We're going to build a robotic cathode stripping cell for copper refineries, about 12 a year. The buyer is usually a refinery's own automation team fitting out one line. They still strip half by hand, and they'll run and repair this themselves for 20 years, so the robot has to be ours to build and mend too, with a tool face to ISO 9409-1. Loaded cathodes hang on their feed line 1.9 m off the row's centre line, bar 3.3 m above the floor, and empty blanks go back there. A blank is 1050 x 1150 x 3 mm stainless with two windows 75 mm high, on a 20 x 50 x 1300 mm bar. Each face carries a 1000 x 1000 mm sheet of up to 60 kg. Allow 1,600 N all told. Sometimes the copper is joined round the lower edge, and they still want two separate sheets.

Each pair should leave lying flat, with a few ribs pressed in so stacks don't slide, and with a sample taken when asked. Pick-up is between 1.0 and 1.15 m high. We need 30 cathodes an hour. Floor equipment gets a strip 10.5 x 3 m, with 5.6 m clear above, and the hall crane lifts 5 t. The robot may swing outside the strip. A cathode must stay held through an emergency stop or loss of air, oil or power. The air is damp with some acid mist, and nobody will grease joints every shift.

The plant supplies fence, controls, 400 V, air at 6 bar and oil at 180 bar. Aim for a build cost under €700,000 without those. We have our own fabrication and machine shop, and regular suppliers for castings, forgings, gears, mouldings, extrusions, heat treatment, coating and electronics.

**Design reasoning**

**What the cathode asks for**

- Lift: 163 kg of cathode plus a 55 kg tool is 218 kg. I size the arm for 300 kg.
- Emergency stop: I take 7 m/s². The cathode's weight acts 0.95 m below the hook's pivot, so 163 × 7 × 0.95 = 1.08 kNm tries to swing the hook open.
- Sampling: two 60 kg sheets are 13.4 mm of copper.
- Time: 120 s per cathode.

**Getting over the station and down into it**

The blank hangs by its bar at 2650 mm, with its lower edge at 1500 mm. That leaves room below for a conveyor at pick-up height. The tool flange must travel between 3250 mm, seated, and 4500 mm, crossing the frame.

| Choice | Taken | Rejected, and why |
|---|---|---|
| Handling | Arm on a pedestal at the row's end | Gantry with a one-piece mast: 4500 + 1250 mm of travel is already 5.75 m, over the 5.6 m limit |
| Axes | Five; the flange always stays level | Six: another motor and reducer for a tilt nobody uses |
| Entry | One side of the station leans back 45° | Straight over closed sides: shoulder to wrist would be 2.63 m, and the arm has 2.41 m |
| Separating joined sheets | Two wings hinged at the blank's lower edge | Straight pull: a 1 mm joint, 1000 mm long, at 200 MPa needs 200 kN at once |

The pedestal is 1990 mm high. More than about 250 mm lower, the arm could not reach the crossing point. There the blank's edge passes 118 mm above the top beams.

**Five axes against their loads**

Links of 1310 and 1100 mm, with offsets of 500 and 285 mm, reach 3195 mm. With a cathode, the arm is held to 1.5 m/s².

| Axis | Needs | Has, rated |
|---|---|---|
| A1 turn | about 2.2 kNm (4.6 t·m² × 0.47 rad/s²) | 7.0 kNm |
| A2 shoulder | 7.9 load + about 7.2 own weight − 7.8 counterbalance = 7.3 kNm | 8.1 kNm |
| A3 elbow | 4.1 load + about 1.7 own weight = 5.8 kNm | 7.0 kNm |
| A5 level | 0.84 for 300 kg + 0.21 own weight + 0.42 to accelerate cathode and tool = 1.5 kNm | 1.74 kNm |
| A6 turn | 15 kg·m² × 2 rad/s² = 30 Nm | 1.1 kNm |

A2 and A3 are shown holding 300 kg at full reach; acceleration draws on their peaks of 22 and 17.5 kNm. A1 to A3 use one type of 40 Nm servo motor, A5 and A6 one type of 12 Nm. All have brakes. The cycloidal reducers bring their own main bearings. A2's carry an estimated 14.5 kNm of tilt out of 15, the tightest figure in the arm. That and A2's spare torque rest on estimated weights, so both must be worked out from the final castings, with the counterbalance cold, before the reducer is ordered.

Forearm and wrist are aluminium. Each extra 100 kg at mid-forearm would cost A2 1.8 kNm, and it has less than 1 kNm spare.

**A hook that cannot open**

Two 15 mm fingers reach through the windows, and the bar sits behind lips 25 mm high. A fork closes over it. Air cylinders only swing the empty hook. Once it is shut, two spring-driven 20 mm bolts lock it. With the fork's push added, each takes 1.2 kNm / 0.15 m / 2 = 4 kN in a stop, against 20 kN allowed. The flange is ISO 9409-1-200-6-M12.

**Opening the gap, then peeling**

A roller pushed by two oil cylinders at 60 bar bows the blank about 25 mm. The opposite wing leads its knife into the gap that opens. After the second side is done, both knives go down together. Acetal pads bear on the blank from both sides, so the wedging forces cancel through it.

At peak, each hanger seat carries (2 × 16 + 1.6) / 2 = 16.8 kN. If the bar bears on the seat's inner edge, the thin end of the seat's arm sees 16.8 kN × 47 mm / 4410 mm³ = 179 MPa. It is 50 mm S355 plate, which yields at 335 MPa. But the load returns with every cathode, so fatigue at the step's 8 mm corner must still be worked out, and the end made deeper if it falls short.

Clamps then hold the sheets while the wings swing out 97.5° each, folding any joint open. A wing's two cylinders have their shortest lever, 100 mm, when it lies down: 2 × 35.3 kN × 0.10 m = 7.0 kNm. A wing with its sheet, taken as 700 kg at 0.6 m, needs 4.1 kNm.

The arm removes the blank and the wings rise again. Both sheets are tipped one way, slide down two lowering arms against shock absorbers, and are laid on rubber rollers.

**Ribs, samples and delivery**

Chains with dogs move each pair in 1168 mm steps. The upper press dies stop 2 mm above the tops of the lower ones and lie midway between them, so a thick pair is offset by about 11 mm. The die bars run along the row, so that the ribs slide off them.

The 16 mm punch must shear π × 16 × 13.4 mm at about 180 MPa, or 121 kN. Its 100 mm cylinder is rated at 110 kN and peaks at 141 kN, so the thickest pair overruns its rating. Cylinder, guide bush and die sit in seats bored in line after welding.

**Twelve a year: what each process asks of the shape**

Dies and moulds would not pay back at this volume. The station's two halves are the same parts turned half round, which saves drawings and jigs.

| Pieces | Material | Process and its demands |
|---|---|---|
| Base, column, link arm | Ductile iron | Sand cast with cores: draft, walls near 20 mm, 3 mm stock on milled faces |
| Forearm, wrist housing | Aluminium A356 | The same, walls near 16 mm |
| Frames, beams, legs | S235, S355 hollow section | Sawn square and welded |
| Wing arms, tool, press, punch frame | Mostly S355 plate | Cut flat and welded; critical seats finished afterwards |
| Wrist gears | 16MnCr5 | Hobbed, case-hardened, bores ground |
| Heavily loaded pins | 42CrMo4 | Turned; rounded corners under the spherical bearings |
| Conveyor shafts | C45 bar | Keyways milled, then ground |
| Hanger cradles, forks for the blank's lower edge, knife bars, wear strips | Stainless 316 | Cut or sawn; they work against wet blanks or under the chains |
| Knife blades | Stainless 420 | Cut, hardened, edge ground |
| Punch and die | Tool steel O1 | Turned, the die's two sides milled flat, hardened, ground |

Bought in: motors, reducers, counterbalance, cylinders, knife modules, valves, chains, rollers and bearings. Wing bearings are PTFE-lined, and the cylinder and lever bushes are graphite-plugged bronze, so neither needs grease.

**Lines across moving joints**

The arm's harness rises through hollow A1, runs inside the link arm and loops over the elbow. Tool lines pass through a 24 mm tube in A6 that turns with the flange. Oil and valve leads cross to each wing in rolling loops. Valves for knife, flexer and clamp ride on the wings, which keeps the number of crossing hoses down.

**Building and mending it**

Outfeed, punch, press and station frame go down first. The conveyor frame is threaded through them 110 mm high, lowered and bolted. Wings are built on the bench and lowered in, and their axles are pushed through. Then come the pedestal, arm and tool. A blade comes off with five screws.

**Check against the brief**

| Target | Verdict |
|---|---|
| 1,600 N cathode | Met: 218 kg with tool, arm sized for 300 kg |
| Feed line position | Met: 2.0 m from A1's axis with the flange 3.9 m up, which takes 1.73 m of the 2.41 m from shoulder to wrist |
| 30 an hour | To be tested. Station, conveyor, punch and press moves add up to about 31 s at rated speeds, leaving 89 s for the arm. Raising both wings that fast draws 140 l/min of oil |
| Two separate sheets | To be tested; a thick joint may need a second swing |
| Pairs lying flat | To be tested with real sheets; the slide depends on friction |
| Ribs | To be tested |
| Sample | To be tested: the thickest pair needs 121 kN, over the cylinder's rating but under its peak, so the cylinder must get a larger bore and the punch frame be worked out for it. A round 80 mm die would be wider than the flat between deep ribs, and a pair could ride up on it. So the die ring is milled to 40 mm across the row and chamfered, like the lower die bars. That leaves 5.4 mm of wall beside its cutting edge and 9.5 mm beside its relief bore, to be tested for strength and under a ribbed pair |
| Pick-up height | Met: chain tops at 1.06 m |
| 10.5 × 3 m strip | Met: 9.4 × 2.6 m |
| 5.6 m clear height | Met in the working cycle: the wrist peaks at about 5.0 m. With link arm, forearm and wrist all straight up it would reach about 5.9 m, so the controller stops the arm before any part of it passes 5.4 m |
| 5 t crane | Met on estimate: 11.6 t in all, heaviest module about 3 t |
| Cathode stays held | Hook: met by calculation, 4 of 20 kN on each spring-shut bolt. Arm: missed, as the motor brakes' torque is not yet specified. Just to hold 300 kg at full reach takes 7.3 kNm / 240 = 30 Nm at A2's motor, 5.8 kNm / 240 = 24 Nm at A3's and 1.05 kNm / 171 = 6 Nm at A5's. Still to be worked out is the torque that also stops the moving arm, yet brakes the cathode no harder than the hook's 7 m/s². Before release, the motors' order must name it; the motors may grow longer. Stripped sheets: to be tested. Closed proportional valves alone leak and would let a clamp slacken, so each clamp cylinder has a holding valve that keeps it clamped without oil or power |
| ISO 9409-1 tool face | Met: six M12 on 200 mm, 125 mm recess, 12 mm pin |
| Acid mist, little greasing | To be tested. Painted mild steel, painted screws, the bare steel of shafts, sprockets and conveyor chains, and the zinc on tool flange and cylinder pins are the weak points; conveyor bearings still have grease nipples. These parts need stainless steel or an acid-proof coating, and the bearings a greasing interval that the buyer agrees to. Acid strips zinc, so bolts, countersunk screws and cap screws up to M8 are stainless A4, the hexagon bolts in class 80. Larger cap screws, set screws and shoulder screws need stronger steel; where exposed, they and the eye bolts are painted over once tight |
| Plant's supplies | Met for 400 V, 6 bar air and 180 bar oil. Oil flow is open: the buyer has to say whether the plant gives 140 l/min; if not, the wings must rise more slowly. The plant's controls must include the 600 V servo drives, 24 V and the arm's 5.4 m height limit |
| Robot ours to build and mend | Met: own castings around bought drives. The 20 years aren't shown: wear of reducers and bearings and fatigue of the welds have to be worked out for the buyer's yearly hours |
| €700,000 | Not costed; the parts list must be priced before release. Served by flat-cut plate, sawn tube, identical station halves and shared motors |

The model doesn't have motors with such brakes yet: it shows them at their present length.

Two more risks stay open. The knife edges enter 0.5 mm off the bowed blank and then run 2.5 mm off the flat one, so on bent blanks they could score the steel or miss the gap. The buyer has to say how far theirs are bent, and the wings' stop bolts and eased angles must be set to suit. The slanting path past the open wing leaves an estimated 40 mm, to be proved when the arm is taught.

design.py (build123d, millimetres) builds the pieces and their assembly, and ends with product, the parts list, where each made piece names the folder of its shop programs. Its other words: bodies: what moves as one, the first standing still; joins: how the copies of a body hold; joints: a tree, each at 0 in the pose drawn; stops: copies that meet at the end of a range; loops: pins that close a linkage; couples: gears, screws, belts and cables; cables: drawn only; order: each copy with the way it comes from, and how far; show: about six seconds of the product at work; stands: false if it is held, hung or bolted down; mounted: what a wall, door or bench holds; carries: the load of its use; yearly: how many are made in a year; spec: the ratings, loads, sizes and flows of such a product; drives: what moves each axis; tools: tool points with their payload; tolerances: datums, sizes and fits that matter, by piece. Part 1 of 6:

FILE: design.py
"""Robotic cathode stripping cell: five-axis arm on a pedestal, stripping station, chain conveyor, press, sample punch and outfeed."""

import functools
import math
from bisect import bisect
from collections import defaultdict
from contextlib import contextmanager
from itertools import accumulate

from build123d import *


# ================================================================ sizes
# The row runs along x. The cathode hangs in the plane x = 0, centred on y = 0.

# ---- arm; x, y, z from the middle of the base's underside, the arm points to -x
A2_OUT, A2_UP, LINK, FOREARM, WRIST_OUT = 500, 1045, 1310, 1100, 285  # reach 3195
BASE_D, BASE_FLANGE, BASE_DRUM_D, BASE_TOP = 1010, 55, 856, 567
BASE_PCD, BASE_BOLT_ANGLES, BASE_DOWEL = 930, (22.5, 75), (20, 60)  # eight M24, the same in each quarter, a round pin and a sword pin
BASE_POCKET, BASE_POCKETS = 8, ((32, 14), (90, 22))  # in the flange: depth; middle and half width in degrees
A1_SEAT, DECK_T = 575, 42  # the column's underside; the base's deck
A1_MOTOR_OUT, A1_MOTOR_ANGLE, A1_MOTOR_RISE = 170, -40, 170  # the motor stands on a neck of its reducer
ARM_SEAT_Y, ELBOW_MOTOR_Y = 80, -200  # faces for the A2 and A3 reducers, and for the A3 motor
LINK_FAR_Y, LINK_MID_Y, LINK_HUB_WALL, LINK_HATCH = 360, 260, 35, 280
WRIST_SEAT_Y, WRIST_MOTOR_Y, FOREARM_MID_Y = -64, -175, -105
WRIST_TOP, WRIST_BOTTOM, WRIST_FAR_Y, WRIST_HUB_WALL, WRIST_HATCH = -140, -250, 90, 28, 156  # from A5
GEAR_MODULE, PINION_TEETH, WHEEL_TEETH, GEAR_FACE = 2.5, 23, 69, 22  # A6's spur pair
A6_MOTOR_OUT = GEAR_MODULE * (PINION_TEETH + WHEEL_TEETH) / 2
FLANGE_D, FLANGE_T, FLANGE_PCD, FLANGE_RECESS, FLANGE_DOWEL = 250, 45, 200, (125, 22), (12, 30)  # ISO 9409-1-200-6-M12
BALANCER_PIVOT, BALANCER_CRANK, BALANCER_Y, BALANCER_BOSS_Y = (330, 875), 205, 420, 355
BOSS_ROOT, COLUMN_WEB = (125, 90, 290), (265, 24)  # the pivot's boss: radius of its root, and from where to where it flares; the web behind it: front edge, thickness
JUNCTION_X, JUNCTION_Z, JUNCTION_BOX, JUNCTION_DEEP = 445, 400, (260, 180, 6), 160
RDC_X, RDC_Z, RDC_BOX, RDC_DEEP = 455, 715, (200, 120, 5), 70  # resolver converter
GUIDE_Y, GUIDE_SCREWS = -190, [(-330, 60), (-330, 110)]  # the harness guide on the forearm, from A3
CLAMP_X, CLAMP_Z, CLAMP_H = -170, 232, 66  # the harness clamp on the forearm
IRON_WALL, ALUMINIUM_WALL, CORE_FLATS = 20, 16, 24
LEAD_IN, SPOT_DEEP, GASKET_T, GASKET_FITTED = 1, 3, 3, 2.5  # chamfer of a bored seat; spot face under a screw's head; the boxes' gaskets

# cycloidal reducers; z from the case's seat toward the output; pin: clocks case and carrier
TURNTABLE = dict(flange=640, pilot=540, back=60, thick=35, out=120, carrier=440, case_pcd=590, case_n=16, case_m=16, out_pcd=370, out_n=12, out_m=20, spigot=200, hollow=110, pin=16)
ARM_GEAR = dict(flange=420, pilot=340, back=50, thick=35, out=85, carrier=290, case_pcd=382, case_n=16, case_m=16, out_pcd=230, out_n=12, out_m=20, spigot=120, hollow=0, pin=12)
WRIST_GEAR = dict(flange=250, pilot=196, back=35, thick=22, out=60, carrier=160, case_pcd=224, case_n=12, case_m=10, out_pcd=104, out_n=10, out_m=12, spigot=80, hollow=50, pin=8)
# servo motors with IEC 60072 flanges
BIG_MOTOR = dict(side=190, length=330, spigot=180, pcd=215, m=12, shaft=38, shaft_l=58, key=10)
SMALL_MOTOR = dict(side=126, length=245, spigot=110, pcd=130, m=8, shaft=24, shaft_l=50, key=8)
LINK_NEAR_Y = ARM_SEAT_Y + ARM_GEAR["out"]
A1_DECK = A1_SEAT - TURNTABLE["out"]

# sections of the castings: place along, extent across, extent in y, fullness (far, near), parting
COLUMN_ROWS = [(560, -440, 440, -440, 440, (2, 2), 0), (640, -468, 436, -438, 430, (2, 2.05), 0), (730, -600, 400, -425, 340, (2.3, 2.3), 0), (860, -738, 290, -385, 205, (2.8, 2.9), 0),
               (1045, -800, 70, -325, 120, (3.4, 3.8), 0), (1190, -766, -90, -292, 105, (3.4, 3.8), 0), (1350, -740, -230, -262, 95, (3.2, 3.4), 0)]
HORN_ROWS = [(-575, 990, 1114, -258, 68, (3, 3.2), 0), (-485, 875, 1127, -288, 100, (3, 3.2), 0), (-395, 740, 1145, -320, 130, (3, 3.2), 0), (-150, 670, 1180, -362, 140, (3, 3.4), 0),
             (100, 690, 1245, -335, 115, (3, 3.4), 0), (330, 800, 1290, -250, 70, (3, 3.2), 0)]
LINK_ROWS = [(-285, -285, 285, 170, 355, 7, 260), (30, -283, 283, 170, 355, 7, 260), (300, -222, 200, 170, 355, 6, 260), (650, -168, 158, 172, 352, 6, 260), (980, -148, 140, 174, 350, 6, 260),
             (1270, -205, 205, 170, 355, 7, 260), (1522, -212, 212, 170, 355, 7, 260)]
FOREARM_ROWS = [(-218, -218, 218, -178, 74, (7, 4), -105), (30, -214, 220, -178, 74, (7, 4), -105), (300, -120, 205, -165, 70, (5, 4), -105), (620, -72, 175, -160, 40, (4, 4), -105),
                (860, -122, 168, -158, -52, (4, 4), -105), (1000, -152, 163, -156, -70, (5, 4), -105), (1260, -160, 160, -155, -70, (5, 4), -105)]

# ---- pedestal
PEDESTAL_X, PEDESTAL_TURN, PEDESTAL_H, PEDESTAL_ACROSS = 2660, 4.5, 1990, 1150
PEDESTAL_FOOT, PEDESTAL_TOP = 60, 80  # plate thicknesses
PEDESTAL_SEAT, PEDESTAL_SKIM = (1000, 860), 2  # the ring under the base is faced after welding
PANEL_OUT, PANEL_CHAMFER, PANEL_T, PANEL_R = 400, 490, 12, 24  # outer faces from the middle; sheet; inner bend radius
RIB_TUBE = (70, 110, 8)

# ---- hook tool, from the middle of the flange's face
TOOL_TURN = 20
CHEEK_Y, HANGER_Y, TOOL_T, TOOL_PLATE_T = 275, 107, 15, 20  # inner faces of cheeks and fork hangers
TOOL_PIVOT_Z, HOOK_ANCHOR_Z, FORK_ANCHOR_Z, HOOK_X, HOOK_CRANK_X, FORK_X, FORK_CRANK_X = -235, -55, -70, -25, 84, -70, 0
CRANK_DROP = 13  # the cranks' pins lie this far under the pivots, which gives the cylinders their length
INDEX_AT, INDEX_D, INDEX_STROKE, INDEX_PLAY = (-15, -85), 20, 15, 0.5  # a bolt on each finger's horn drops into the cheek when the hook is shut
HOOK_SWING, FORK_SWING, FORK_SHUT = (0, 10.4), (-12, 4), 2.4  # their cylinders' strokes; where the fork meets the hanger bar
HOOK_SEAT_X, HOOK_SEAT_Z, HOOK_SEAT_W, HOOK_LIP, HOOK_NOSE, HOOK_TIP_Z = -23, -600, 21, 25, 32, -705  # the seat hangs under the pivot, so the load does not open it
HOOK_BAR_AT, FORK_BAR_Z, FORK_PAD_Z = (-12, -310), -380, -535
LEVER_T, LEVER_LIFT, LEVER_STACK, PAD_D = 15, 4.8, 20, 45  # a lever stands on its bush's flange, under a shoulder screw
SHIM_PACK = 10  # made up at each of the tool's pivots to what the welds leave

# ---- station frame
FRAME, FRAME_H, STUB_H = 2200, 2495, 440
POST_TUBE, UPRIGHT_TUBE, BEAM_TUBE, SQUARE_100, SQUARE_120, STUB_TUBE = (150, 150, 8), (100, 150, 8), (140, 100, 6), (100, 100, 8), (120, 120, 8), (140, 140, 8)
SQUARE_40 = (40, 40, 5)
POST = FRAME / 2 - POST_TUBE[0] / 2
INSIDE = FRAME / 2 - POST_TUBE[0]
MID_RAIL_Z, UPRIGHT_X, TOP_BEAM_X, TOP_BEAM_L, EYE_X = 1115, 320, 1000, 2160, 790
FLANGE_SIDE, FLANGE_BOLTS, PLATE_T, TAPPED_T = 250, 200, 15, 20
FLOOR_BEAM_X, FLOOR_BEAM_L, FLOOR_PIN = 310, 2160, (140, 90)
PIVOT_Z, AXLE_D, BLOCK_T, BLOCK_RISE, BLOCK_BOLTS = 1500, 45, 80, 80, 170
BLOCK_HOLE, BLOCK_SHIM = 26, 3  # wide holes and a shim line the two axles up
KNEE, CLEAT_Y, CLEAT_BOLTS = (135, 130), 442, (-25, 25)  # under the bearers' ends; the conveyor's bolts
# The cathode is not drawn: a bar 20 x 50 x 1300 (edges R2) carries a blank 1050 x 1150 x 3 with edge strips and two windows 75 high; a copper sheet 1000 x 1000 lies on each face
HANGER_Z, SEAT_Y, SENSOR_Y, RESTRAINT_Y, HOLDER_T = 2650, 605, 695, 505, 50  # where it rests, is sensed and is held; seats and forks take 6 kN each of the flexers' push
SEAT_T, SEAT_BACK, SEAT_STEP, PIN_D = 25, 30, 660, 16  # the seat's pad and base; its arm rises at this y, beyond the bar's end; the dowels of seats and restraints
RESTRAINT_SLOT, RESTRAINT_SCREW_ZS, RESTRAINT_PIN_ZS = (24, -10, 40), (-68, -104), (-36, -136)  # width, bottom and top, from the blank's lower edge
RESTRAINT_Z, RESTRAINT_FLANGE, RESTRAINT_BOLTS, RESTRAINT_ROOT = 909, (260, 156), (210, 100), 150  # where the restraint is bolted to the conveyor's rail
LOOP_Z, LOOP_ON_WING = 1650, (213, 720)  # the clamps of a wing's hose loop, on upright and head plate
STOP_OUT, STOP_DOWN, SEAT_SLOT, SEAT_SHIFT = 45, 31, 18, 5  # the wings close on bolts in the seat arms; slots line the seats up with the forks
GUIDE_X, GUIDE_AT_Y, GUIDE_D, GUIDE_RISE, GUIDE_R, GUIDE_ARC, GUIDE_TIP = 880, 530, 30, 600, 800, 42, 60

# ---- wings: x outward from the cathode, z up from the pivot
ARM_Y, ARM_T, WING_H, WING_PIN, WING_SWING = 780, 25, 1200, (430, 170), 97.5
ARM_IN, ARM_OUT = ARM_Y - ARM_T / 2, ARM_Y + ARM_T / 2
HEAD_Y, WING_TOP_L, WING_TUBE_L, WING_TUBE_X, WING_TUBE = 880, 1800, 1750, 130, (80, 80, 5)
PACKING_T, RING_SHIM = 35, 3  # the two wings' lugs stand side by side on one axle
FLEX_Z, FLEX_Y, FLEX_X, FLEX_BEAM_X, FLEX_STROKE = 550, 590, 98, (300, 330), 80  # a stroke bows the blank 24.5
# The wing is the knife's infeed. Shut on its stops, it holds the knife's pads 0.5 and its edge 2.5 from the flat blank; eased open by these angles, it leads the edge down the bowed blank, 0.5 off its face.
WING_EASED = (0.4, 0.6)
KNIFE_Z, KNIFE_STROKE, KNIFE_H, KNIFE_X, BLADE_L, BLADE_T = 1010, 950, 100, 12, 980, 8
KNIFE_FORCE = (12000, 16000)  # rated and peak
KNIFE_PAD, KNIFE_PAD_YS = (120, 32, 10), (-300, -100, 100, 300)  # they pass the wedge's side force to the blank and the knife opposite
MODULE_X, MODULE_SIDE, MODULE_Z = 60, 80, (40, 1190)
CLAMP_PIVOT, CLAMP_CRANK, CLAMP_ANCHOR, CLAMP_SWING, CLAMP_BEAM = (175, 470), 85, (255, 205), 43, (330, 280)
CLAMP_DECK_T, CLAMP_JOURNAL, CLAMP_BUSH_D = 25, 25, 32

# ---- chain conveyor and outfeed
SHAFT_Z, SHAFT_D, CHAIN_PITCH, SPROCKET_TEETH, CHAIN_H = 965, 40, 50.8, 10, 24
RAIL_Y, RAIL_T, RAIL_Z, RAIL_H, RAIL_X = 400, 20, 830, 200, (-4200, 1625)
HEAD_X, CHAIN_Y, CONVEYOR_PITCHES, FIRST_DOG, DOG_PITCHES = 1500, 245, 110, 17, 23
ROLLER_D, ROLLER_Z, ROLLER_XS, ROLLER_CORE = 120, 1003, [950 - 220 * k for k in range(8)], 40  # their tops stand 4 over the chains', so the bundle is laid on rubber
# Two arms beside the rails take the sheets from the shut wings and lay them down; x and z from their shaft
LOWER_AT, LOWER_Y, LOWER_SWING, LOWER_TOP, LOWER_REACH, LOWER_TAIL, LOWER_PIN = (620, RAIL_Z + RAIL_H / 2), 432, 34, 115, 900, 70, (52, -168)
ABSORBER, ABSORBER_AT = (45, 200), (49, LOWER_TOP + 6)  # diameter, length; out from the arm's inner face, height
EYE_AT, OUT_EYE_Y = (-440, 985), 225  # light sensors under the laid bundle's leading end and under the outfeed's last place
CROSS_XS, LEG_XS, LEG_Y, DECK_Z = (1190, 180, -850, -1750, -2700, -3250, -3810), (1155, -3960), 420, 1025
# The tail bearings ride on slides; x from the tail shaft. Jack bolts move each one up to 57, which takes up 1 % of wear and squares the dogs
SLIDE, SLIDE_X, SLIDE_SLOT, SLIDE_BOLTS, JACK_X, JACK_Z = (20, 100), (-95, 232), (96, 220), (110, 155), 180, 33
GUARD_X, GUARD_Z, GUARD_T, GUARD_CHEEK = (1400, 1870), (435, 1270), 3, (1250, 1060)
OUT_X, OUT_Y, OUT_HEAD_X, OUT_PITCHES, OUT_CHAIN_Y = (-5980, -4050), 580, -4360, 27, 300
OUT_CROSS_XS, OUT_LEG_Y, OUT_STAND_Y = (-4730, -5430, -5920), 390, -75
STOP_Z, END_STOP_Y, SIDE_STOP_X, BRACKET_X = 1080, 0, -5560, -5500

# ---- press and sample punch
PRESS_X, PRESS_GAP, PRESS_T, PRESS_Y, PRESS_Z, PRESS_ARCH = -2220, 400, 40, (-770, 1130), (30, 2280), 420
PRESS_WINDOW, CROWN_Z, PRESS_CYLINDER_Y, PRESS_STROKE, SHELF_Z = (520, 1480), 1500, 220, 150, 1950
PILLAR_Y, PILLAR_D, PILLAR_L, GUIDE_FLANGE_T = 430, 70, 500, 25  # the ram's guides
PRESS_SKIM = 2  # the seats of pillars, bushes and cylinders are faced this deep, in one set-up on the ram and one on the welded crown
DIE, DIE_PITCH, DIE_CHAMFER, DIE_SINK, DIE_Z, RAM, RAM_Z = (40, 340, 50), 130, 6, 28, 1008, (360, 1000, 100), 1260  # the lower dies end 1 under the chains' tops
TABLE_X, TABLE_Y, TABLE_Z, UPPER_TABLE = (-2750, -1900), (-1320, -772), 1235, (430, 440, 250)
PUNCH_X, PUNCH_GAP, PUNCH_T, PUNCH_HALF, PUNCH_TOP, PUNCH_FLOOR, PUNCH_Y, PUNCH_STROKE = -3605, 460, 25, 335, 2080, 1620, -130, 250

# oil and air cylinders: bore, rod, stroke, from pin to pin when closed, the barrel's diameter and its length beyond the stroke, pin; the sides of ports and sensor
WING_CYLINDER = dict(bore=50, rod=40, stroke=665, closed=955, outside=60, dead=110, pin=20, fork=True, ports=(0, 0, 1), sensor=(0, 0, -1))  # buckles at four times its push
CLAMP_CYLINDER = dict(bore=32, rod=18, stroke=63, closed=233.5, outside=41, dead=70, pin=16, fork=False, ports=(0, 0, 1), sensor=(0, 0, 1), necks=(26, 24))
TOOL_CYLINDER = dict(bore=63, rod=20, stroke=20, closed=173, outside=77, dead=49, pin=16, fork=False, ports=(0, 1, 0), sensor=(0, -1, 0), necks=(32, 64), square=True)  # ISO 21287, with swivel flange and rod eye
LOWER_CYLINDER = dict(bore=32, rod=22, stroke=105, closed=395, outside=42, dead=110, pin=20, fork=True, ports=(0, 1, 0), sensor=(0, 1, 0))


# ================================================================ materials, and the lists that product is made from
S235, S355, C45, ALLOY = "mild steel S235", "structural steel S355", "steel C45", "alloy steel 42CrMo4"
STAINLESS, DUCTILE, A356, CASE_STEEL, EPDM, ACETAL = "stainless steel 316", "ductile iron", "aluminium A356", "case-hardening steel 16MnCr5", "rubber EPDM", "acetal (POM)"
GREY, MID_GREY, YELLOW, WHITE, BLACK, RED = "#474b53 paint", "#6c7077 paint", "#f5c211 paint", "#f1f1ef paint", "#151515 paint", "#d2102a paint"
PITCH = {3: 0.5, 5: 0.8, 6: 1, 8: 1.25, 10: 1.5, 12: 1.75, 14: 2, 16: 2, 20: 2.5, 24: 3, 30: 3.5, 42: 4.5}
CLEAR = {3: 3.4, 5: 5.5, 6: 6.6, 8: 9, 10: 11, 12: 13.5, 14: 15.5, 16: 17.5, 20: 22, 24: 26}
WASHERS, NUTS = {12: (13, 24, 2.5), 14: (15, 28, 2.5), 16: (17, 30, 3), 20: (21, 37, 3)}, {12: ("ISO4035", 18, 6), 16: ("ISO4032", 24, 14.8)}  # bore, outside, thickness; flats, height
UP, DOWN, EAST, WEST, FAR, NEAR = (0, 0, 1), (0, 0, -1), (1, 0, 0), (-1, 0, 0), (0, 1, 0), (0, -1, 0)
ON_FLOOR = (Align.CENTER, Align.CENTER, Align.MIN)
HANGING = (Align.CENTER, Align.CENTER, Align.MAX)

PIECES, MAKERS, PLACES = {}, {}, defaultdict(list)
BODIES, JOINS, JOINTS, LOOPS, COUPLES, DRIVES, STOPS, CABLES, ANCHORED = defaultdict(list, frame=[]), [], [], [], [], [], [], [], []
STEPS, FRAMES = [[]], [Location()]


def listed(entry):
    def note(make):
        name = make.__name__[5:].replace("_", " ").capitalize()
        PIECES[name], MAKERS[name] = entry(make.__name__[5:]), functools.cache(make)
        return MAKERS[name]
    return note


def made(material, finish):
    """Lists make_<piece> as a piece that the shop makes."""
    return listed(lambda folder: {"folder": folder, "material": material, "finish": finish})


def bought(sold_as, finish=None, grams=None, material="steel", **more):
    """Lists make_<piece> as a standard part, or as one part of a bought unit."""
    return listed(lambda folder: {"bought": sold_as, **({"finish": finish} if finish else {}), **({"grams": grams, "material": material} if grams else {}), **more})


def tapped(m, depth, mouths, into=DOWN):
    return [{"male": False, "d": m, "pitch": PITCH[m], "from": list(p), "to": list(Vector(p) + Vector(into) * depth)} for p in mouths]


def stud(m, start, end):
    return [{"male": True, "d": m, "pitch": PITCH[m], "from": list(start), "to": list(end)}]


def at(x=0, y=0, z=0, up=UP, along=None):
    """A place: the piece's z points up, its x along."""
    return Plane((x, y, z), x_dir=along or (FAR if abs(up[0]) > 0.9 else EAST), z_dir=up).location


def circle(diameter, count, start=None, z=None):
    """Points of a bolt circle; unless start is given they straddle the axes."""
    start = 180 / count if start is None else start
    points = [(diameter / 2 * math.cos(a := math.radians(start + k * 360 / count)), diameter / 2 * math.sin(a)) for k in range(count)]
    return points if z is None else [(*p, z) for p in points]


def corners(dx, dy, x=0, y=0):
    return [(x + i * dx / 2, y + j * dy / 2) for i in (-1, 1) for j in (-1, 1)]


def point(p):
    return [round(v, 3) for v in (FRAMES[-1] * Pos(*p)).position]


def way(d):
    return [round(v, 6) for v in (FRAMES[-1] * Pos(*d)).position - FRAMES[-1].position]


@contextmanager
def frame(place):
    """Places and directions inside are measured from this place."""
    FRAMES.append(FRAMES[-1] * place)
    yield
    FRAMES.pop()


def step(copies, side=UP, travel=300, **how):
    """One step of the order of assembly: these copies come from that side."""
    route = {"path": [way(p) for p in how.pop("path")]} if "path" in how else {} if "in_place" in how else {"from": way(side), "travel": travel}
    STEPS[-1].append({"put": list(copies), **route, **how})


@contextmanager
def group(name, side=UP, travel=300, **how):
    """What is put inside is built on the bench first, and goes in as one."""
    STEPS.append([])
    yield
    steps = STEPS.pop()
    STEPS[-1].append({"group": name, "steps": steps})
    step(["@" + name], side, travel, **how)


def place(piece, *places, body="frame"):
    copies = []
    for p in places:
        PLACES[piece].append(FRAMES[-1] * p)
        copies.append(f"{piece}-{len(PLACES[piece])}")
    BODIES[body] += copies
    return copies


def put(piece, *places, body="frame", side=UP, travel=300, weld=(), press=(), **how):
    """Places copies on a body, lists their step, and joins each to the copies named. Welds are MAG fillets; 309L wire on stainless."""
    copies = place(piece, *places, body=body)
    step(copies, side, travel, **how)
    JOINS.extend([c, other, kind] for kind, others in (("weld", weld), ("press", press)) for c in copies for other in others)
    return copies


def put_unit(where, parts, side=UP, travel=300, **how):
    """The parts of one bought unit, (piece, body) or (piece, body, place in the unit), go in together."""
    copies = [place(part[0], where * (part[2] if len(part) > 2 else Location()), body=part[1])[0] for part in parts]
    step(copies, side, travel, **how)
    return copies


def standard(name, sold_as, finish, shape, *sizes):
    """Lists a standard part when it is first used, and gives its name."""
    if name not in PIECES:
        PIECES[name], MAKERS[name] = {"bought": sold_as, "finish": finish}, functools.partial(shape, *sizes)
    return name


def screws(size, points, z=0, up=UP, body="frame", kind="Cap screw", sunk=0, **how):
    """Screws whose heads bear at these points (x, y at the height z, or x, y, z), driven from the side up. All go in with thread-locker."""
    m, length = size
    norm, shape = {"Cap screw": ("ISO4762", cap_screw), "Bolt": ("ISO4017", hexagon_bolt), "Set screw": ("ISO4026", set_screw), "Countersunk screw": ("ISO10642", countersunk_screw)}[kind]
    # stainless A4, hexagon bolts A4-80; the blackened ones need stronger steel and are painted over once tight
    finish = "blackened steel" if kind == "Set screw" or (kind == "Cap screw" and m > 8) else "stainless steel"
    name = standard(f"{kind} M{m}x{length}", f"{norm} M{m}x{length}", finish, shape, m, length)
    return put(name, *[at(*(*p, z)[:3], up=up) for p in points], body=body, side=up, **({"travel": length + sunk + 5} | how))


def bolts(size, points, z=0, up=UP, body="frame", **how):
    return screws(size, points, z, up, body, "Bolt", **how)


def sunk_screws(size, points, z=0, up=UP, body="frame", **how):
    return screws(size, points, z, up, body, "Countersunk screw", **how)


def bolts_on_washers(size, points, z=0, up=UP, kind="Bolt", **how):
    """Bolts over slots, wide holes or soft metal; the washers lie at these points."""
    m, seats = size[0], [Vector(*(*p, z)[:3]) for p in points]
    bore, outside, thick = WASHERS[m]
    put(standard(f"Washer M{m}", f"ISO7089 M{m}", "stainless steel" if kind == "Bolt" else "blackened steel", ring, outside, bore, 0, thick), *[at(*p, up=up) for p in seats], side=up, **({"travel": 20} | how))
    return screws(size, [tuple(p + Vector(up) * thick) for p in seats], up=up, kind=kind, **how)


def set_bolt(size, where, out):
    """An adjusting bolt whose head stands this far out of the face z = 0 of where, and its lock nut. Gives the bolt's copy."""
    m, length = size
    norm, flats, high = NUTS[m]
    with frame(where), group(f"adjusting bolt {len(PLACES[f'Lock nut M{m}']) + 1} M{m}", travel=length - out + 5):
        bolt = bolts(size, [(0, 0)], out)
        put(standard(f"Lock nut M{m}", f"{norm} M{m}", "stainless steel", hexagon_nut, m, flats, high), at(), side=DOWN, travel=length - out + high + 5)
    return bolt


def dowels(size, points, z, seat, body="frame"):
    """Parallel pins, pressed from above into the copy seat; their lower ends lie at z."""
    name = standard("Dowel {}x{}".format(*size), "ISO2338 {}x{}".format(*size), "bright steel", dowel, *size)
    return put(name, *[at(*p, z) for p in points], body=body, travel=size[1] + 5, press=seat)


def joint(name, kind, on, moves, where, axis, span=None, **more):
    JOINTS.append({"name": name, "type": kind, "on": on, "moves": moves, "at": point(where), "axis": way(axis), **({"range": list(span)} if span else {}), **more})


def drive(name, by, rated, peak, speed):
    # motors have brakes; a cylinder's "brake" is its holding valve or closed valve
    DRIVES.append({"joint": name, "by": list(by), "rated": rated, "peak": peak, "speed": speed, "brake": True})


def via(body, where, direction=None):
    return [body, point(where), *([way(Vector(direction).normalized())] if direction else [])]


def cable(d, *through, finish="black rubber"):
    CABLES.append({"d": d, "finish": finish, "through": list(through)})


def copies(piece):
    shape = MAKERS[piece]()
    return [p * shape for p in PLACES[piece]]


# ================================================================ features that many pieces share
def drilled(d, points, z, depth, into=DOWN):
    """Holes with a flat end, as cutters: their mouths are points (x, y at the height z, or x, y, z)."""
    return [Solid.make_cylinder(d / 2, depth, Plane((*p, z)[:3], z_dir=into)) for p in points]


def blind(m, points, z, depth, into=DOWN):
    """Blind tapped holes, as cutters: the thread, three pitches of core hole, and the drill's point."""
    core, deep = (m - PITCH[m]) / 2, depth + 3 * PITCH[m]
    hole = turned([(0, 0), (m / 2, 0), (m / 2, depth), (core, depth), (core, deep), (0, deep + core * math.tan(math.radians(20)))])
    return [Plane((*p, z)[:3], z_dir=into).location * hole for p in points]


def countersunk(m, points, z, depth, into=DOWN):
    """Through holes for countersunk screws, as cutters."""
    head, r = 1.12 * m, CLEAR[m] / 2
    return [Plane((*p, z)[:3], z_dir=into).location * turned([(0, 0), (head, 0), (r, head - r), (r, depth), (0, depth)]) for p in points]


def bored(d, points, z, depth, into=DOWN, lead=LEAD_IN):
    """Seats with a lead-in chamfer, as cutters."""
    return [Plane((*p, z)[:3], z_dir=into).location * turned([(0, 0), (d / 2 + lead, 0), (d / 2, lead), (d / 2, depth), (0, depth)]) for p in points]


def reamed(d, points, z, depth, into=DOWN):
    """Reamed holes, as cutters: the reamer stops 0.5 short of the drill's point."""
    r, core = d / 2, d / 2 - 0.15
    return [Plane((*p, z)[:3], z_dir=into).location * turned([(0, 0), (r, 0), (r, depth - 0.5), (core, depth - 0.5), (core, depth), (0, depth + 0.6 * core)]) for p in points]


def ported(m, points, z, depth, into=DOWN):
    """Ports for taper plugs, as cutters: a short fine thread, and its core hole right through."""
    core = (m - PLUG_PITCH) / 2
    return [Plane((*p, z)[:3], z_dir=into).location * turned([(0, 0), (m / 2, 0), (m / 2, PLUG_TAPPED), (core, PLUG_TAPPED), (core, depth), (0, depth)]) for p in points]


def holed(rows):
    """The cutters for a list of holes: kind, size, mouths, way in, depth."""
    cutter = {"tap": blind, "ream": reamed, "sink": countersunk, "plug": ported, "pin seat": functools.partial(bored, lead=PIN_ROOT)}
    return [c for kind, size, mouths, into, depth in rows for c in cutter.get(kind, drilled)(size, mouths, 0, depth, into)]


def cut(*cutters):
    add([c for some in cutters for c in (some if isinstance(some, list) else [some])], mode=Mode.SUBTRACT)


def turned(profile):
    """A body of revolution about z from its half section, points (radius, z)."""
    return Solid.revolve(Face(Wire.make_polygon([(r, 0, z) for r, z in profile])), 360, Axis.Z)


def outline(points):
    """A face from its corners, (x, y) or (x, y, corner radius)."""
    face = Face(Wire.make_polygon([p[:2] for p in points]))
    for x, y, radius in (p for p in points if len(p) > 2):
        face = face.fillet_2d(radius, [min(face.vertices(), key=lambda v: math.hypot(v.X - x, v.Y - y))])
    return face if face.normal_at().Z > 0 else -face


def oblong(w, h, r=0, x=0, y=0):
    return [(x + i * w / 2, y + j * h / 2, r)[:3 if r else 2] for i, j in ((-1, -1), (1, -1), (1, 1), (-1, 1))]


def plate(thickness, edge, holes={}, windows=()):
    """A flat piece on z = 0: its edge (corners, or a diameter), holes {diameter: points} and windows."""
    with BuildPart() as piece:
        with BuildSketch():
            add(outline(edge)) if isinstance(edge, list) else Circle(edge / 2)
            for window in windows:
                add(outline(window), mode=Mode.SUBTRACT)
            for d, points in holes.items():
                with Locations(*points):
                    Circle(d / 2, mode=Mode.SUBTRACT)
        extrude(amount=thickness)
    return piece.part


def tube(section, length, *holes):
    """Rectangular hollow section (w along x, h along y, wall; EN 10210) from z = 0 to length."""
    w, h, wall = section
    with BuildPart() as piece:
        with BuildSketch():
            RectangleRounded(w, h, 1.5 * wall)
            RectangleRounded(w - 2 * wall, h - 2 * wall, 0.5 * wall, mode=Mode.SUBTRACT)
        extrude(amount=length)
        if holes:
            cut(*holes)
    return piece.part


def revolved(profile, *holes):
    """A round piece from its half section, points (radius, z)."""
    with BuildPart() as piece:
        with BuildSketch(Plane.XZ):
            add(outline(profile))
        revolve(axis=Axis.Z)
        if holes:
            cut(*holes)
    return piece.part


def ring(outside, bore, z0, z1):
    return revolved([(bore / 2, z0), (outside / 2, z0), (outside / 2, z1), (bore / 2, z1)])


def bush(outside, bore, z0, z1, lead=0.5):
    """A ring with lead-ins, inside and outside."""
    a, b = bore / 2, outside / 2
    return revolved([(a, z0 + lead), (a + lead, z0), (b - lead, z0), (b, z0 + lead), (b, z1 - lead), (b - lead, z1), (a + lead, z1), (a, z1 - lead)])


def hexagon(across, z0, z1):
    return Solid.extrude(Face(Wire.make_polygon(circle(across / math.cos(math.pi / 6), 6, 0, z0))), (0, 0, z1 - z0))


def cap_screw(m, length):
    head, key = {3: (5.5, 2.5), 5: (8.5, 4), 6: (10, 5), 8: (13, 6), 10: (16, 8), 12: (18, 10), 14: (21, 12), 16: (24, 14), 20: (30, 17)}[m]
    return revolved([(0, -length), (m / 2, -length), (m / 2, 0), (head / 2, 0), (head / 2, 0.9 * m), (head / 2 - 0.1 * m, m), (0, m)], hexagon(key, 0.45 * m, m))


def set_screw(m, length):
    return revolved([(0, -length), (0.35 * m, -length), (m / 2, 0.15 * m - length), (m / 2, 0), (0, 0)], hexagon(m / 2, -0.4 * m, 0))


def countersunk_screw(m, length):
    return revolved([(0, -length), (m / 2, -length), (m / 2, -0.62 * m), (1.12 * m, 0), (0, 0)], hexagon(0.625 * m, -0.44 * m, 0))


def hexagon_bolt(m, length):
    across, high = {8: (13, 5.3), 10: (16, 6.4), 12: (18, 7.5), 14: (21, 8.8), 16: (24, 10), 20: (30, 12.5), 24: (36, 15)}[m]
    with BuildPart() as bolt:
        add(hexagon(across, 0, high))
        Cylinder(m / 2, length, align=HANGING)
    return bolt.part


def hexagon_nut(m, across, high):
    with BuildPart() as nut:
        add(hexagon(across, 0, high))
        cut(drilled(m, [(0, 0)], high, high))
    return nut.part


def dowel(d, length):
    return revolved([(0, 0), (0.4 * d, 0), (d / 2, 0.1 * d), (d / 2, length - 0.1 * d), (0.4 * d, length), (0, length)])


# ================================================================ lofted bodies for the arm's castings
def section(x, y0, y1, z0, z1, n, mid, slope):
    """The outline across X at x: y0 to y1 wide at height mid, z0 to z1 high. n: 2 an ellipse, 3 full, 6 nearly square; (above, below) if they differ. Both halves lean in from mid by slope, the draft."""
    y, half, edges = (y0 + y1) / 2, (y1 - y0) / 2, []
    for high, power in zip((z1 - mid, z0 - mid), n if isinstance(n, tuple) else (n, n)):
        lean = min(slope * abs(high), 0.6 * half)
        turns = [k * math.pi / 400 for k in range(401)]
        rise = [abs(math.sin(t)) ** (2 / power) if 0 < k < 400 else 0 for k, t in enumerate(turns)]
        fine = [Vector(x, y + (half - lean * r) * math.copysign(abs(math.cos(t)) ** (2 / power), math.cos(t)), mid + high * r) for t, r in zip(turns, rise)]
        run = [0, *accumulate((b - a).length for a, b in zip(fine, fine[1:]))]
        spots = [(bisect(run, s := run[-1] * k / 12) - 1, s) for k in range(1, 12)]
        points = [fine[0], *(fine[i] + (fine[i + 1] - fine[i]) * ((s - run[i]) / (run[i + 1] - run[i])) for i, s in spots), fine[-1]]
        ways = [Vector(0, -lean, sign * high).normalized() * (run[-1] / 12) for sign in (1, -1)]
        edges.append(Edge.make_spline(points, ways, parameters=list(range(13)), scale=False))
    return Wire(edges)


def core_section(x, y0, y1, z0, z1, n, mid, slope):
    """The same outline in flats, as the core box is boarded."""
    y, half, points = (y0 + y1) / 2, (y1 - y0) / 2, []
    for k in range(CORE_FLATS):
        t = 2 * math.pi * (k + 0.5) / CORE_FLATS
        high, power = (z1 - mid, n[0]) if math.sin(t) > 0 else (z0 - mid, n[1])
        rise = abs(math.sin(t)) ** (2 / power)
        points.append((x, y + (half - min(slope * abs(high), 0.6 * half) * rise) * math.copysign(abs(math.cos(t)) ** (2 / power), math.cos(t)), mid + high * rise))
    return Wire.make_polygon(points)


def rounded(s, depth, how):
    """Rows that close the end s over depth: a "dome", a barrel about "y" or "z" (which narrows at its tip, for draft), or "flat" with an edge of that radius."""
    x, y0, y1, z0, z1, n, mid = s
    y, out = (y0 + y1) / 2, []
    for f in (0.12, 0.2, 0.3, 0.4, 0.5, 0.6, 0.7, 0.8, 0.87, 0.93, 0.97, 0.99, 1):
        fy, fz = {"dome": (f, f), "y": (1, f), "z": (f, 1 - (1 - f) ** 4 * 1.3), "flat": (1, 1)}[how]
        edge = abs(depth) * (1 - f) * (how == "flat")
        out.append((x + depth * (1 - math.sqrt(1 - f * f)), y + (y0 - y) * fy + edge, y + (y1 - y) * fy - edge, mid + (z0 - mid) * fz + edge, mid + (z1 - mid) * fz - edge, n, mid))
    return out


def even(rows, count):
    """Rows at even steps, on curves that pass through the given ones and never overshoot them: a loft through uneven sections bulges."""
    flat = [(*r[:5], *(r[5] if isinstance(r[5], tuple) else (r[5], r[5])), r[6]) for r in rows]
    steps = [math.hypot(b[0] - a[0], max(abs(v - u) for u, v in zip(a[1:5], b[1:5]))) for a, b in zip(flat, flat[1:])]
    rates = [[(v - u) / h for u, v in zip(a, b)] for a, b, h in zip(flat, flat[1:], steps)]
    slopes = [rates[0], *([2 * p * q / (p + q) if p * q > 0 else 0 for p, q in zip(a, b)] for a, b in zip(rates, rates[1:])), rates[-1]]
    out = []
    for i in range(count):
        s, k = i * sum(steps) / (count - 1), 0
        while k < len(steps) - 1 and s > steps[k]:
            s, k = s - steps[k], k + 1
        t, h = s / steps[k], steps[k]
        r = [(1 + 2 * t) * (1 - t) ** 2 * a + t * (1 - t) ** 2 * h * p + t * t * (3 - 2 * t) * b + t * t * (t - 1) * h * q for a, b, p, q in zip(flat[k], flat[k + 1], slopes[k], slopes[k + 1])]
        out.append((*r[:5], (r[5], r[6]), r[7]))
    return out


def laid(rows, wall, start, end, past):
    rows = [(*r[:5], r[5] if len(r) > 5 else 2.5, r[6] if len(r) > 6 else (r[3] + r[4]) / 2) for r in rows]
    if wall:
        slope = lambda k, i: (rows[min(k + 1, len(rows) - 1)][i] - rows[max(k - 1, 0)][i]) / (rows[min(k + 1, len(rows) - 1)][0] - rows[max(k - 1, 0)][0])
        rows = [(r[0], *(r[i] + wall * math.hypot(1, slope(k, i)) * (1 if i % 2 else -1) for i in range(1, 5)), *r[5:]) for k, r in enumerate(rows)]
    for sign, how in ((1, start), (-1, end)):
        first, rest = (rows[0], rows[1:]) if sign > 0 else (rows[-1], rows[-2::-1])
        first = (first[0] + sign * (wall if how else -past * bool(wall)), *first[1:])
        rows = ((rounded(first, sign * max(how[0] - wall, 1), how[1]) if how else [first]) + rest)[::sign]
    return even(rows, 16 if wall else 40)


def lofted(rows, wall=0.0, start=None, end=None, draft=1.5, plane=Plane.XY):
    """A smooth solid along X through rows (x, y0, y1, z0, z1, n, mid); with wall, the core inside it, which runs past an open end.
    start, end: (depth, "dome", "y", "z" or "flat") closes that end inside the first or last x, round or with an edge radius; None cuts it square. plane: where X, Y and Z lie."""
    rows = laid(rows, wall, start, end, 1)
    near = [(rows[max(k - 1, 0)], rows[min(k + 1, len(rows) - 1)]) for k in range(len(rows))]
    steep = [min(math.hypot(1, max(abs(b[1] - a[1]), abs(b[2] - a[2])) / (b[0] - a[0])), 4) for a, b in near]
    return Solid.make_loft([plane * (core_section if wall else section)(*r, math.tan(math.radians(draft)) * s) for r, s in zip(rows, steep)], ruled=bool(wall))


def pad(x, z, radius, y0, y1):
    """A round boss along y with 2 degrees of draft: radius at its foot y0, smaller at its face y1."""
    return Solid.make_cone(radius, radius - abs(y1 - y0) * math.tan(math.radians(2)), abs(y1 - y0), Plane((x, y0, z), z_dir=(0, y1 - y0, 0)))


def block(points, y0, y1):
    """A boss along y with 2 degrees of draft, from its corners (x, z, radius) at its foot y0."""
    inset = abs(y1 - y0) * math.tan(math.radians(2))
    foot = outline(points).outer_wire()
    return Solid.make_loft([Plane.XZ.offset(-y) * wire for y, wire in ((y0, foot), (y1, foot.offset_2d(-inset, Kind.INTERSECTION)))], ruled=True)


def on_y(points, y, x=0, z=0):
    """Points of a pattern in a plane across y, about x, z."""
    return [(x + u, y, z + v) for u, v in points]


# ================================================================ arm: castings
# Each is its outside less its core, then faced (middle, way the face looks, outside and inside diameter), bored (mouth, way in, diameter, depth) and drilled (kind, size, mouths, way in, depth).
STOCK, TOOLING_D = 3, 6.6  # machining stock; holes for the screws that hold a casting on the table
ALONG_Z, ALONG_ARM = Plane((0, 0, 0), x_dir=UP, z_dir=FAR), Plane((0, 0, 0), x_dir=WEST, z_dir=FAR)
A1_MOTOR = (A1_MOTOR_OUT * math.cos(math.radians(A1_MOTOR_ANGLE)), A1_MOTOR_OUT * math.sin(math.radians(A1_MOTOR_ANGLE)))
BALANCER_ANGLE = math.atan2(BALANCER_PIVOT[1] - A2_UP, BALANCER_PIVOT[0] + A2_OUT)
CRANK = (BALANCER_CRANK * math.cos(BALANCER_ANGLE), BALANCER_CRANK * math.sin(BALANCER_ANGLE))
LINK_PORTS, PORT_D = [(0, 440), (0, 960)], 64  # where the harness enters and leaves the link arm
COLUMN_PORT, MOTOR_PORT = (60, 800), (-260, -205, A2_UP)  # where cables leave the column
LID_PCD, LID_SCREWS, PIN_SEAT_D, PIN_ROOT = 302, 6, 60, 2
PLUG_D, PLUG_PITCH, PLUG_TAPPED = 12, 1.5, 14
HORN_PLAN = [(565, 0), (550, 400), (-400, 400), (-400, -400), (550, -400)]  # its end falls away from the parting


def case_holes(gear):
    return circle(gear["case_pcd"], gear["case_n"])


def output_holes(gear):
    return circle(gear["out_pcd"], gear["out_n"])


def pin_hole(gear, pcd, middle, into):
    """The reamed hole for the pin of a reducer's case or carrier, on +x of its screw circle."""
    return "ream", gear["pin"], [tuple(Vector(middle) + Vector(gear[pcd] / 2, 0, 0))], into, gear["pin"] + 3


def quarters(radius, angles):
    """Points at these angles from the x axis, in all four quarters."""
    return [p for a in map(math.radians, angles) for p in corners(2 * radius * math.cos(a), 2 * radius * math.sin(a))]


def motor_holes(motor):
    return circle(motor["pcd"], 4)


def box_screws(box):
    return corners(box[0] - 36, box[1] - 36)


def on_z(points, z, x=0):
    return [(x + u, v, z) for u, v in points]


def on_seat(seat, points):
    """Points of a seat's own plane, and the way into it."""
    return [tuple((seat * Pos(*p)).position) for p in points], tuple(-Plane(seat).z_dir)


def machined(faces, bores, holes):
    """The cutters for a casting's three lists."""
    rings = [Plane(middle, z_dir=up).location * turned([(max(inside / 2 - 2, 0), 0), (outside / 2 + 2, 0), (outside / 2 + 2, 2 * STOCK), (max(inside / 2 - 2, 0), 2 * STOCK)]) for middle, up, outside, inside in faces]
    return [rings, [c for mouth, into, d, depth in bores for c in bored(d, [mouth], 0, depth, into)], *(holed([row]) for row in holes)]


JUNCTION_DRAFT, FOOT_RING = 1.2, (986, 874)
JUNCTION = Pos(JUNCTION_X, 0, JUNCTION_Z) * Rot(0, -JUNCTION_DRAFT, 0) * at(up=EAST)
BASE_FACES = [((0, 0, 0), DOWN, *FOOT_RING), ((0, 0, A1_DECK), UP, TURNTABLE["carrier"] + 4, TURNTABLE["out_pcd"] - 64)]
BASE_BORES = [((0, 0, A1_DECK - STOCK), DOWN, TURNTABLE["spigot"], 12)]
BASE_BOLTS, BASE_DOWELS, POCKET_FLOOR = quarters(BASE_PCD / 2, BASE_BOLT_ANGLES), circle(BASE_PCD, 2, 90), BASE_FLANGE - BASE_POCKET
JUNCTION_PORT, JUNCTION_EARTH, GAUGE_WINDOW = (0, -25), (-70, 25), (0, BASE_DRUM_D / 2, 500)  # the mastering gauge reaches A1's cartridge through the window
BASE_HOLES = [("drill", CLEAR[24], on_z(BASE_BOLTS, POCKET_FLOOR), DOWN, POCKET_FLOOR), ("drill", CLEAR[20], on_z(output_holes(TURNTABLE), A1_DECK), DOWN, DECK_T),
              ("spot", 44, on_z(BASE_BOLTS, POCKET_FLOOR), DOWN, SPOT_DEEP), ("spot", 36, on_z(output_holes(TURNTABLE), A1_DECK - DECK_T), UP, SPOT_DEEP),
              ("ream", BASE_DOWEL[0], on_z(BASE_DOWELS, 0), UP, POCKET_FLOOR + 2), pin_hole(TURNTABLE, "out_pcd", (0, 0, A1_DECK), DOWN), ("drill", 40, [GAUGE_WINDOW], NEAR, 42),
              ("drill", 60, *on_seat(JUNCTION, [JUNCTION_PORT]), 60), ("tap", 8, *on_seat(JUNCTION, [*box_screws(JUNCTION_BOX), JUNCTION_EARTH]), 18)]


def base_pocket(middle, half):
    """A shallow pocket in the flange, open to its rim."""
    def edge(z, more):
        inner = [Vector(BASE_DRUM_D / 2 + 14 - more, 0, z).rotate(Axis.Z, middle + (half + more / 8) * k / 3) for k in range(-3, 4)]
        return Wire.make_polygon(inner + [Vector(0.6 * BASE_D, 0, z).rotate(Axis.Z, middle + s * (half + more / 8)) for s in (1, -1)])
    return Solid.make_loft([edge(POCKET_FLOOR, 0), edge(BASE_FLANGE + 1, 1)], ruled=True)


def base_outside():
    drum, low, (_, _, deck_out, deck_in) = BASE_DRUM_D / 2, A1_DECK - STOCK, BASE_FACES[1]
    with BuildPart() as base:
        add(turned([(0, STOCK), (FOOT_RING[1] / 2, STOCK), (FOOT_RING[1] / 2 + 2, -STOCK), (FOOT_RING[0] / 2 - 2, -STOCK), (FOOT_RING[0] / 2, STOCK), (BASE_D / 2, STOCK), (BASE_D / 2 - 2, BASE_FLANGE - 8), (BASE_D / 2 - 10, BASE_FLANGE),
                    (drum + 12, BASE_FLANGE), (drum + 3, BASE_FLANGE + 10), (drum - 8, BASE_TOP - 6), (drum - 14, BASE_TOP), (drum - 30, BASE_TOP), (drum - 36, A1_DECK + 6), (drum - 50, A1_DECK - 8), (deck_out / 2 + 9, A1_DECK - 8),
                    (deck_out / 2 - 2, A1_DECK + STOCK), (deck_in / 2 + 2, A1_DECK + STOCK), (deck_in / 2 - 4, low), (0, low)]))
        cut([base_pocket(turn, half) for middle, half in BASE_POCKETS for turn in sorted({middle, 180 - middle, 180 + middle, 360 - middle})])
        rib = Solid.make_loft([Plane.XY.offset(z) * outline(oblong(out - drum + 16, w, 10, x=(out + drum - 16) / 2)).outer_wire() for z, out, w in ((40, 496, 60), (400, 474, 46), (550, 438, 40))], ruled=True)
        add([Rot(0, 0, a) * rib for a in (-36, 36, 144, 216)])
        face = lambda z: JUNCTION_X + (JUNCTION_Z - z) * math.tan(math.radians(JUNCTION_DRAFT))
        add(Solid.make_loft([Plane.XY.offset(z) * outline([(396, -w), (face(z), -w, 4), (face(z), w, 4), (396, w)]).outer_wire() for z, w in ((40, 146), (JUNCTION_Z + JUNCTION_BOX[1] / 2 + 8, 135))], ruled=True))
    return base.part


def base_room():
    inner, bore, under = BASE_DRUM_D / 2 - 18, TURNTABLE["spigot"] / 2 - STOCK, A1_DECK - DECK_T
    return turned([(0, STOCK), (inner + 8, STOCK), (inner - 6, A1_DECK - 60), (inner - 36, A1_DECK - 30), (250, A1_DECK - 30), (230, under), (145, under), (135, A1_DECK - 28), (bore + 8, A1_DECK - 28), (bore + 8, A1_DECK - 18), (bore, A1_DECK - 13),
                   (bore, A1_DECK - STOCK), (0, A1_DECK - STOCK)])


@made(DUCTILE, WHITE)
def make_base():
    with BuildPart() as base:
        add(base_outside())
        cut(base_room())
        for cutters in machined(BASE_FACES, BASE_BORES, BASE_HOLES):
            cut(cutters)
    return base.part


A2_SEAT, PIVOT_SEAT, SKIRT_Z = (-A2_OUT, ARM_SEAT_Y, A2_UP), on_y([BALANCER_PIVOT], BALANCER_BOSS_Y)[0], A1_SEAT + STOCK
CONVERTER = Pos(RDC_X, 0, RDC_Z) * Rot(0, 0, 2) * at(y=RDC_BOX[0] / 2 + 10, up=EAST)
DRAINS, HUB_TOOLING = circle(770, 18, 70)[:3], circle(304, 12)
FLOOR_TOOLING = circle(680, 36, -44)[:4] + DRAINS
COLUMN_FACES = [((0, 0, A1_SEAT), DOWN, TURNTABLE["flange"] + 4, TURNTABLE["pilot"] - 2 * STOCK), (A2_SEAT, FAR, ARM_GEAR["flange"] + 16, ARM_GEAR["pilot"] - 10), (PIVOT_SEAT, FAR, 124, 54)]
COLUMN_BORES = [((0, 0, A1_SEAT), UP, TURNTABLE["pilot"], 16), (A2_SEAT, NEAR, ARM_GEAR["pilot"], ARM_GEAR["back"] + 4)]

COLUMN_TOOLING = [("drill", TOOLING_D, on_z(FLOOR_TOOLING, A1_SEAT - STOCK), UP, 60), ("drill", TOOLING_D, on_y(HUB_TOOLING, 16, -A2_OUT, A2_UP), NEAR, 20), ("drill", TOOLING_D, on_z(DRAINS, 720), DOWN, 86),
                  ("drill", TOOLING_D, on_z(FLOOR_TOOLING[1:4], BALANCER_PIVOT[1] + COLUMN_WEB[1]), DOWN, 2 * COLUMN_WEB[1])]
COLUMN_HOLES = [("tap", 16, on_z(case_holes(TURNTABLE), A1_SEAT), UP, 32), ("tap", 16, on_y(case_holes(ARM_GEAR), ARM_SEAT_Y, -A2_OUT, A2_UP), NEAR, 32), ("pin seat", PIN_SEAT_D, [PIVOT_SEAT], NEAR, 84),
                ("drill", 44, *on_seat(CONVERTER, [(0, 0)]), 30), ("tap", 6, *on_seat(CONVERTER, box_screws(RDC_BOX)), 16), ("drill", 60, on_y([COLUMN_PORT], 340), NEAR, 190),
                pin_hole(TURNTABLE, "case_pcd", (0, 0, A1_SEAT), UP), pin_hole(ARM_GEAR, "case_pcd", A2_SEAT, NEAR)]


@functools.cache
def column_skin(wall=0):
    front = lofted(COLUMN_ROWS, wall, end=(150, "z"), plane=ALONG_Z)
    horn = lofted(HORN_ROWS, wall, plane=ALONG_ARM) & Solid.extrude(Face(Wire.make_polygon([(x - wall, y, 600) for x, y in HORN_PLAN])), (0, 0, 800))
    return front + horn


def recess(more=0):
    """The round recess of the A2 motor."""
    leaning = Solid.make_cone(164 + more, 236 + more, 480, Plane((-A2_OUT - 3.5, 30, A2_UP + 0.5), x_dir=EAST, z_dir=(52, -440, -8)))
    return leaning.split(Plane.XZ)


def hatch():
    """The oval opening over the A1 motor."""
    return Solid.extrude(Face(Wire(Edge.make_ellipse(230, 152, Plane((*A1_MOTOR, 1000))))), (0, 0, 380))


def converter_pad(wall=0):
    return block(oblong(RDC_X - 250 - wall, RDC_BOX[1] + 36 - 2 * wall, 12, (RDC_X + 250 - wall) / 2, RDC_Z), wall, RDC_BOX[0] + 22 - wall)


@functools.cache
def column_outside():
    with BuildPart() as column:
        add(column_skin())
        cut(Solid.make_cone(300, 315, 430, Plane((-A2_OUT, ARM_SEAT_Y - 10, A2_UP), z_dir=FAR)))  # room for the link arm's hub
        add([pad(-A2_OUT, A2_UP, 220, 0, ARM_SEAT_Y + STOCK), pad(*BALANCER_PIVOT, 74, 0, BALANCER_BOSS_Y + STOCK), converter_pad()])
        add(Solid.make_cone(BOSS_ROOT[0], 62, BOSS_ROOT[2] - BOSS_ROOT[1], Plane(on_y([BALANCER_PIVOT], BOSS_ROOT[1])[0], z_dir=FAR)))
        add([block([(-300, 1245), (-245, 1215), (-214, 1356), (-219, 1375), (-261, 1375)], 0, y) for y in (-190, 50)])  # lifting lug; its top is flat to stand on
        cut(recess(), Pos(-A2_OUT, 0, A2_UP) * Rot(-90, 0, 0) * turned([(0, 0), (140, 0), (141, 16), (165.5, 16), (167.5, 100), (0, 100)]))
        cut(Solid.make_cone(44, 60, 80, Plane((465, -255, 1020), z_dir=NEAR)))  # seat for the transport lifting tackle
        cut(turned([(0, 400), (700, 400), (700, SKIRT_Z), (TURNTABLE["flange"] / 2 + 3, SKIRT_Z), (TURNTABLE["flange"] / 2, A1_SEAT - STOCK), (0, A1_SEAT - STOCK)]))
    return column.part


@functools.cache
def column_room():
    bore, (x, z) = TURNTABLE["pilot"] / 2, BALANCER_PIVOT
    with BuildPart() as room:
        add([column_skin(IRON_WALL), converter_pad(26), pad(x, z, 52, 0, BALANCER_BOSS_Y - 82)])
        cut(turned([(0, 500), (700, 500), (700, A1_SEAT + 26), (335, A1_SEAT + 26), (318, A1_SEAT + 48), (bore + 3, A1_SEAT + 48), (bore + 3, A1_SEAT + 18), (bore - STOCK, A1_SEAT + 12), (bore - STOCK, A1_SEAT - STOCK), (0, A1_SEAT - STOCK)]))  # floor
        cut(recess(IRON_WALL), Solid.make_cone(198, 226, 90, Plane((-A2_OUT, -5, A2_UP), z_dir=FAR)))
        cut(Solid.make_cone(300 + IRON_WALL, 335, 430, Plane((-A2_OUT, ARM_SEAT_Y - 10 - IRON_WALL, A2_UP), z_dir=FAR)))
        cut(Solid.make_cone(58, 76, 110, Plane((465, -235, 1020), z_dir=NEAR)))
        cut(Solid.make_box(400, 900, COLUMN_WEB[1], Plane((COLUMN_WEB[0], -450, z - COLUMN_WEB[1] / 2))) - pad(x, z, 60, BALANCER_BOSS_Y - 110, BALANCER_BOSS_Y))  # ties the boss to the near wall
        add([hatch(), Pos(-40, 0, 0) * drilled(50, [MOTOR_PORT], 0, 80, EAST)[0] - recess(), *drilled(PIN_SEAT_D - 2 * STOCK, on_y([BALANCER_PIVOT], BALANCER_BOSS_Y + STOCK), 0, 95, NEAR)])
    return room.part


@made(DUCTILE, WHITE)
def make_column():
    with BuildPart() as column:
        add(column_outside())
        cut(column_room())
        for cutters in machined(COLUMN_FACES, COLUMN_BORES, COLUMN_TOOLING + COLUMN_HOLES):
            cut(cutters)
    return column.part.fix()


LINK_ENDS, HUBS, HUB_PAD, LID_PAD, CRANK_PAD, GAUGE = dict(start=(285, "z"), end=(212, "z"), draft=3, plane=ALONG_Z), [(0, 0), (0, LINK)], 300, 330, 96, (-40, 975)
LINK_FACES = [*((p, NEAR, HUB_PAD, ARM_GEAR["spigot"] - 2 * STOCK) for p in on_y(HUBS, LINK_NEAR_Y)), *((p, FAR, LID_PAD, LINK_HATCH) for p in on_y(HUBS, LINK_FAR_Y)), (on_y([CRANK], LINK_FAR_Y)[0], FAR, CRANK_PAD, 0)]
LINK_BORES = [(p, FAR, ARM_GEAR["spigot"], 12) for p in on_y(HUBS, LINK_NEAR_Y)]
LINK_HOLES = [("drill", CLEAR[20], [p for _, z in HUBS for p in on_y(output_holes(ARM_GEAR), LINK_NEAR_Y, z=z)], FAR, LINK_HUB_WALL), ("pin seat", PIN_SEAT_D, on_y([CRANK], LINK_FAR_Y), NEAR, 130),
              ("tap", 6, [p for _, z in HUBS for p in on_y(circle(LID_PCD, LID_SCREWS), LINK_FAR_Y, z=z)], NEAR, 14), ("drill", 16, on_y([GAUGE], LINK_NEAR_Y - 2), FAR, 32),
              ("spot", 34, [p for _, z in HUBS for p in on_y(output_holes(ARM_GEAR), LINK_NEAR_Y + LINK_HUB_WALL, z=z)], NEAR, SPOT_DEEP), *(pin_hole(ARM_GEAR, "out_pcd", hub, FAR) for hub in on_y(HUBS, LINK_NEAR_Y))]
CRANK_DRIFT = ("drill", PIN_SEAT_D - 0.5, on_y([CRANK], LINK_FAR_Y), NEAR, LINK_FAR_Y - LINK_NEAR_Y)  # right through, to drive the pin out


@functools.cache
def link_outside():
    with BuildPart() as link:
        add(lofted(LINK_ROWS, **LINK_ENDS))
        for x, z in HUBS:
            add([pad(x, z, HUB_PAD / 2, LINK_NEAR_Y + 25, LINK_NEAR_Y - STOCK), pad(x, z, LID_PAD / 2, LINK_FAR_Y - 25, LINK_FAR_Y + STOCK)])
        add(pad(*CRANK, CRANK_PAD / 2, LINK_FAR_Y - 35, LINK_FAR_Y + STOCK))
        add(pad(*GAUGE, 20, LINK_NEAR_Y + 22, LINK_NEAR_Y - 2))  # boss for the mastering gauge
    return link.part


@functools.cache
def link_room():
    with BuildPart() as room:
        add(lofted(LINK_ROWS, IRON_WALL - 2, **LINK_ENDS))
        for x, z in HUBS:
            cut(Solid.make_cone(170, 140, LINK_HUB_WALL, Plane((x, LINK_NEAR_Y, z), z_dir=FAR)), Solid.make_cone(180, 162, 30, Plane((x, LINK_FAR_Y, z), z_dir=NEAR)))
        pillar = Plane((CRANK[0], LINK_FAR_Y, CRANK[1]), x_dir=(CRANK[0], 0, CRANK[1]), z_dir=NEAR)  # from wall to wall: the counterbalance pulls the pin with up to 46 kN
        cut(pillar * plate(LINK_FAR_Y - LINK_NEAR_Y, [(-46, -46, 44), (22, -46, 20), (58, -20), (90, -20), (90, 20), (58, 20), (22, 46, 20), (-46, 46, 44)]))
        add(drilled(LINK_HATCH, on_y(HUBS, LINK_FAR_Y + STOCK), 0, 90, NEAR) + drilled(PORT_D, on_y(LINK_PORTS, LINK_FAR_Y + STOCK), 0, 90, NEAR))
        add(drilled(ARM_GEAR["spigot"] - 2 * STOCK, on_y(HUBS, LINK_NEAR_Y - STOCK), 0, 60, FAR))
    return room.part


@made(DUCTILE, WHITE)
def make_link_arm():
    with BuildPart() as link:
        add(link_outside())
        cut(link_room())
        for cutters in machined(LINK_FACES, LINK_BORES, LINK_HOLES):
            cut(cutters)
        cut(holed([CRANK_DRIFT]))
    return link.part


FOREARM_ENDS = dict(start=(218, "z"), end=(160, "z"), plane=ALONG_ARM)
FOREARM_PORT_D, FOREARM_INLET, FOREARM_OUTLET, FOREARM_DROP = 50, (-340, -30, 225), (-890, -30), (-830, -110, -135)  # cable ways
MASTERING_LUGS = [(120, 187, (-15, 75)), (40 - FOREARM, -155, (-18, 18))]  # for the gauges of A3 and A5: x, z, and how far they reach to each side of the parting; drawn out to it
CLAMP, CLAMP_SCREWS = Pos(CLAMP_X, FOREARM_MID_Y, CLAMP_Z) * Rot(-2, 0, 0) * Pos(0, 66, 0), [(0, -50), (0, 50)]
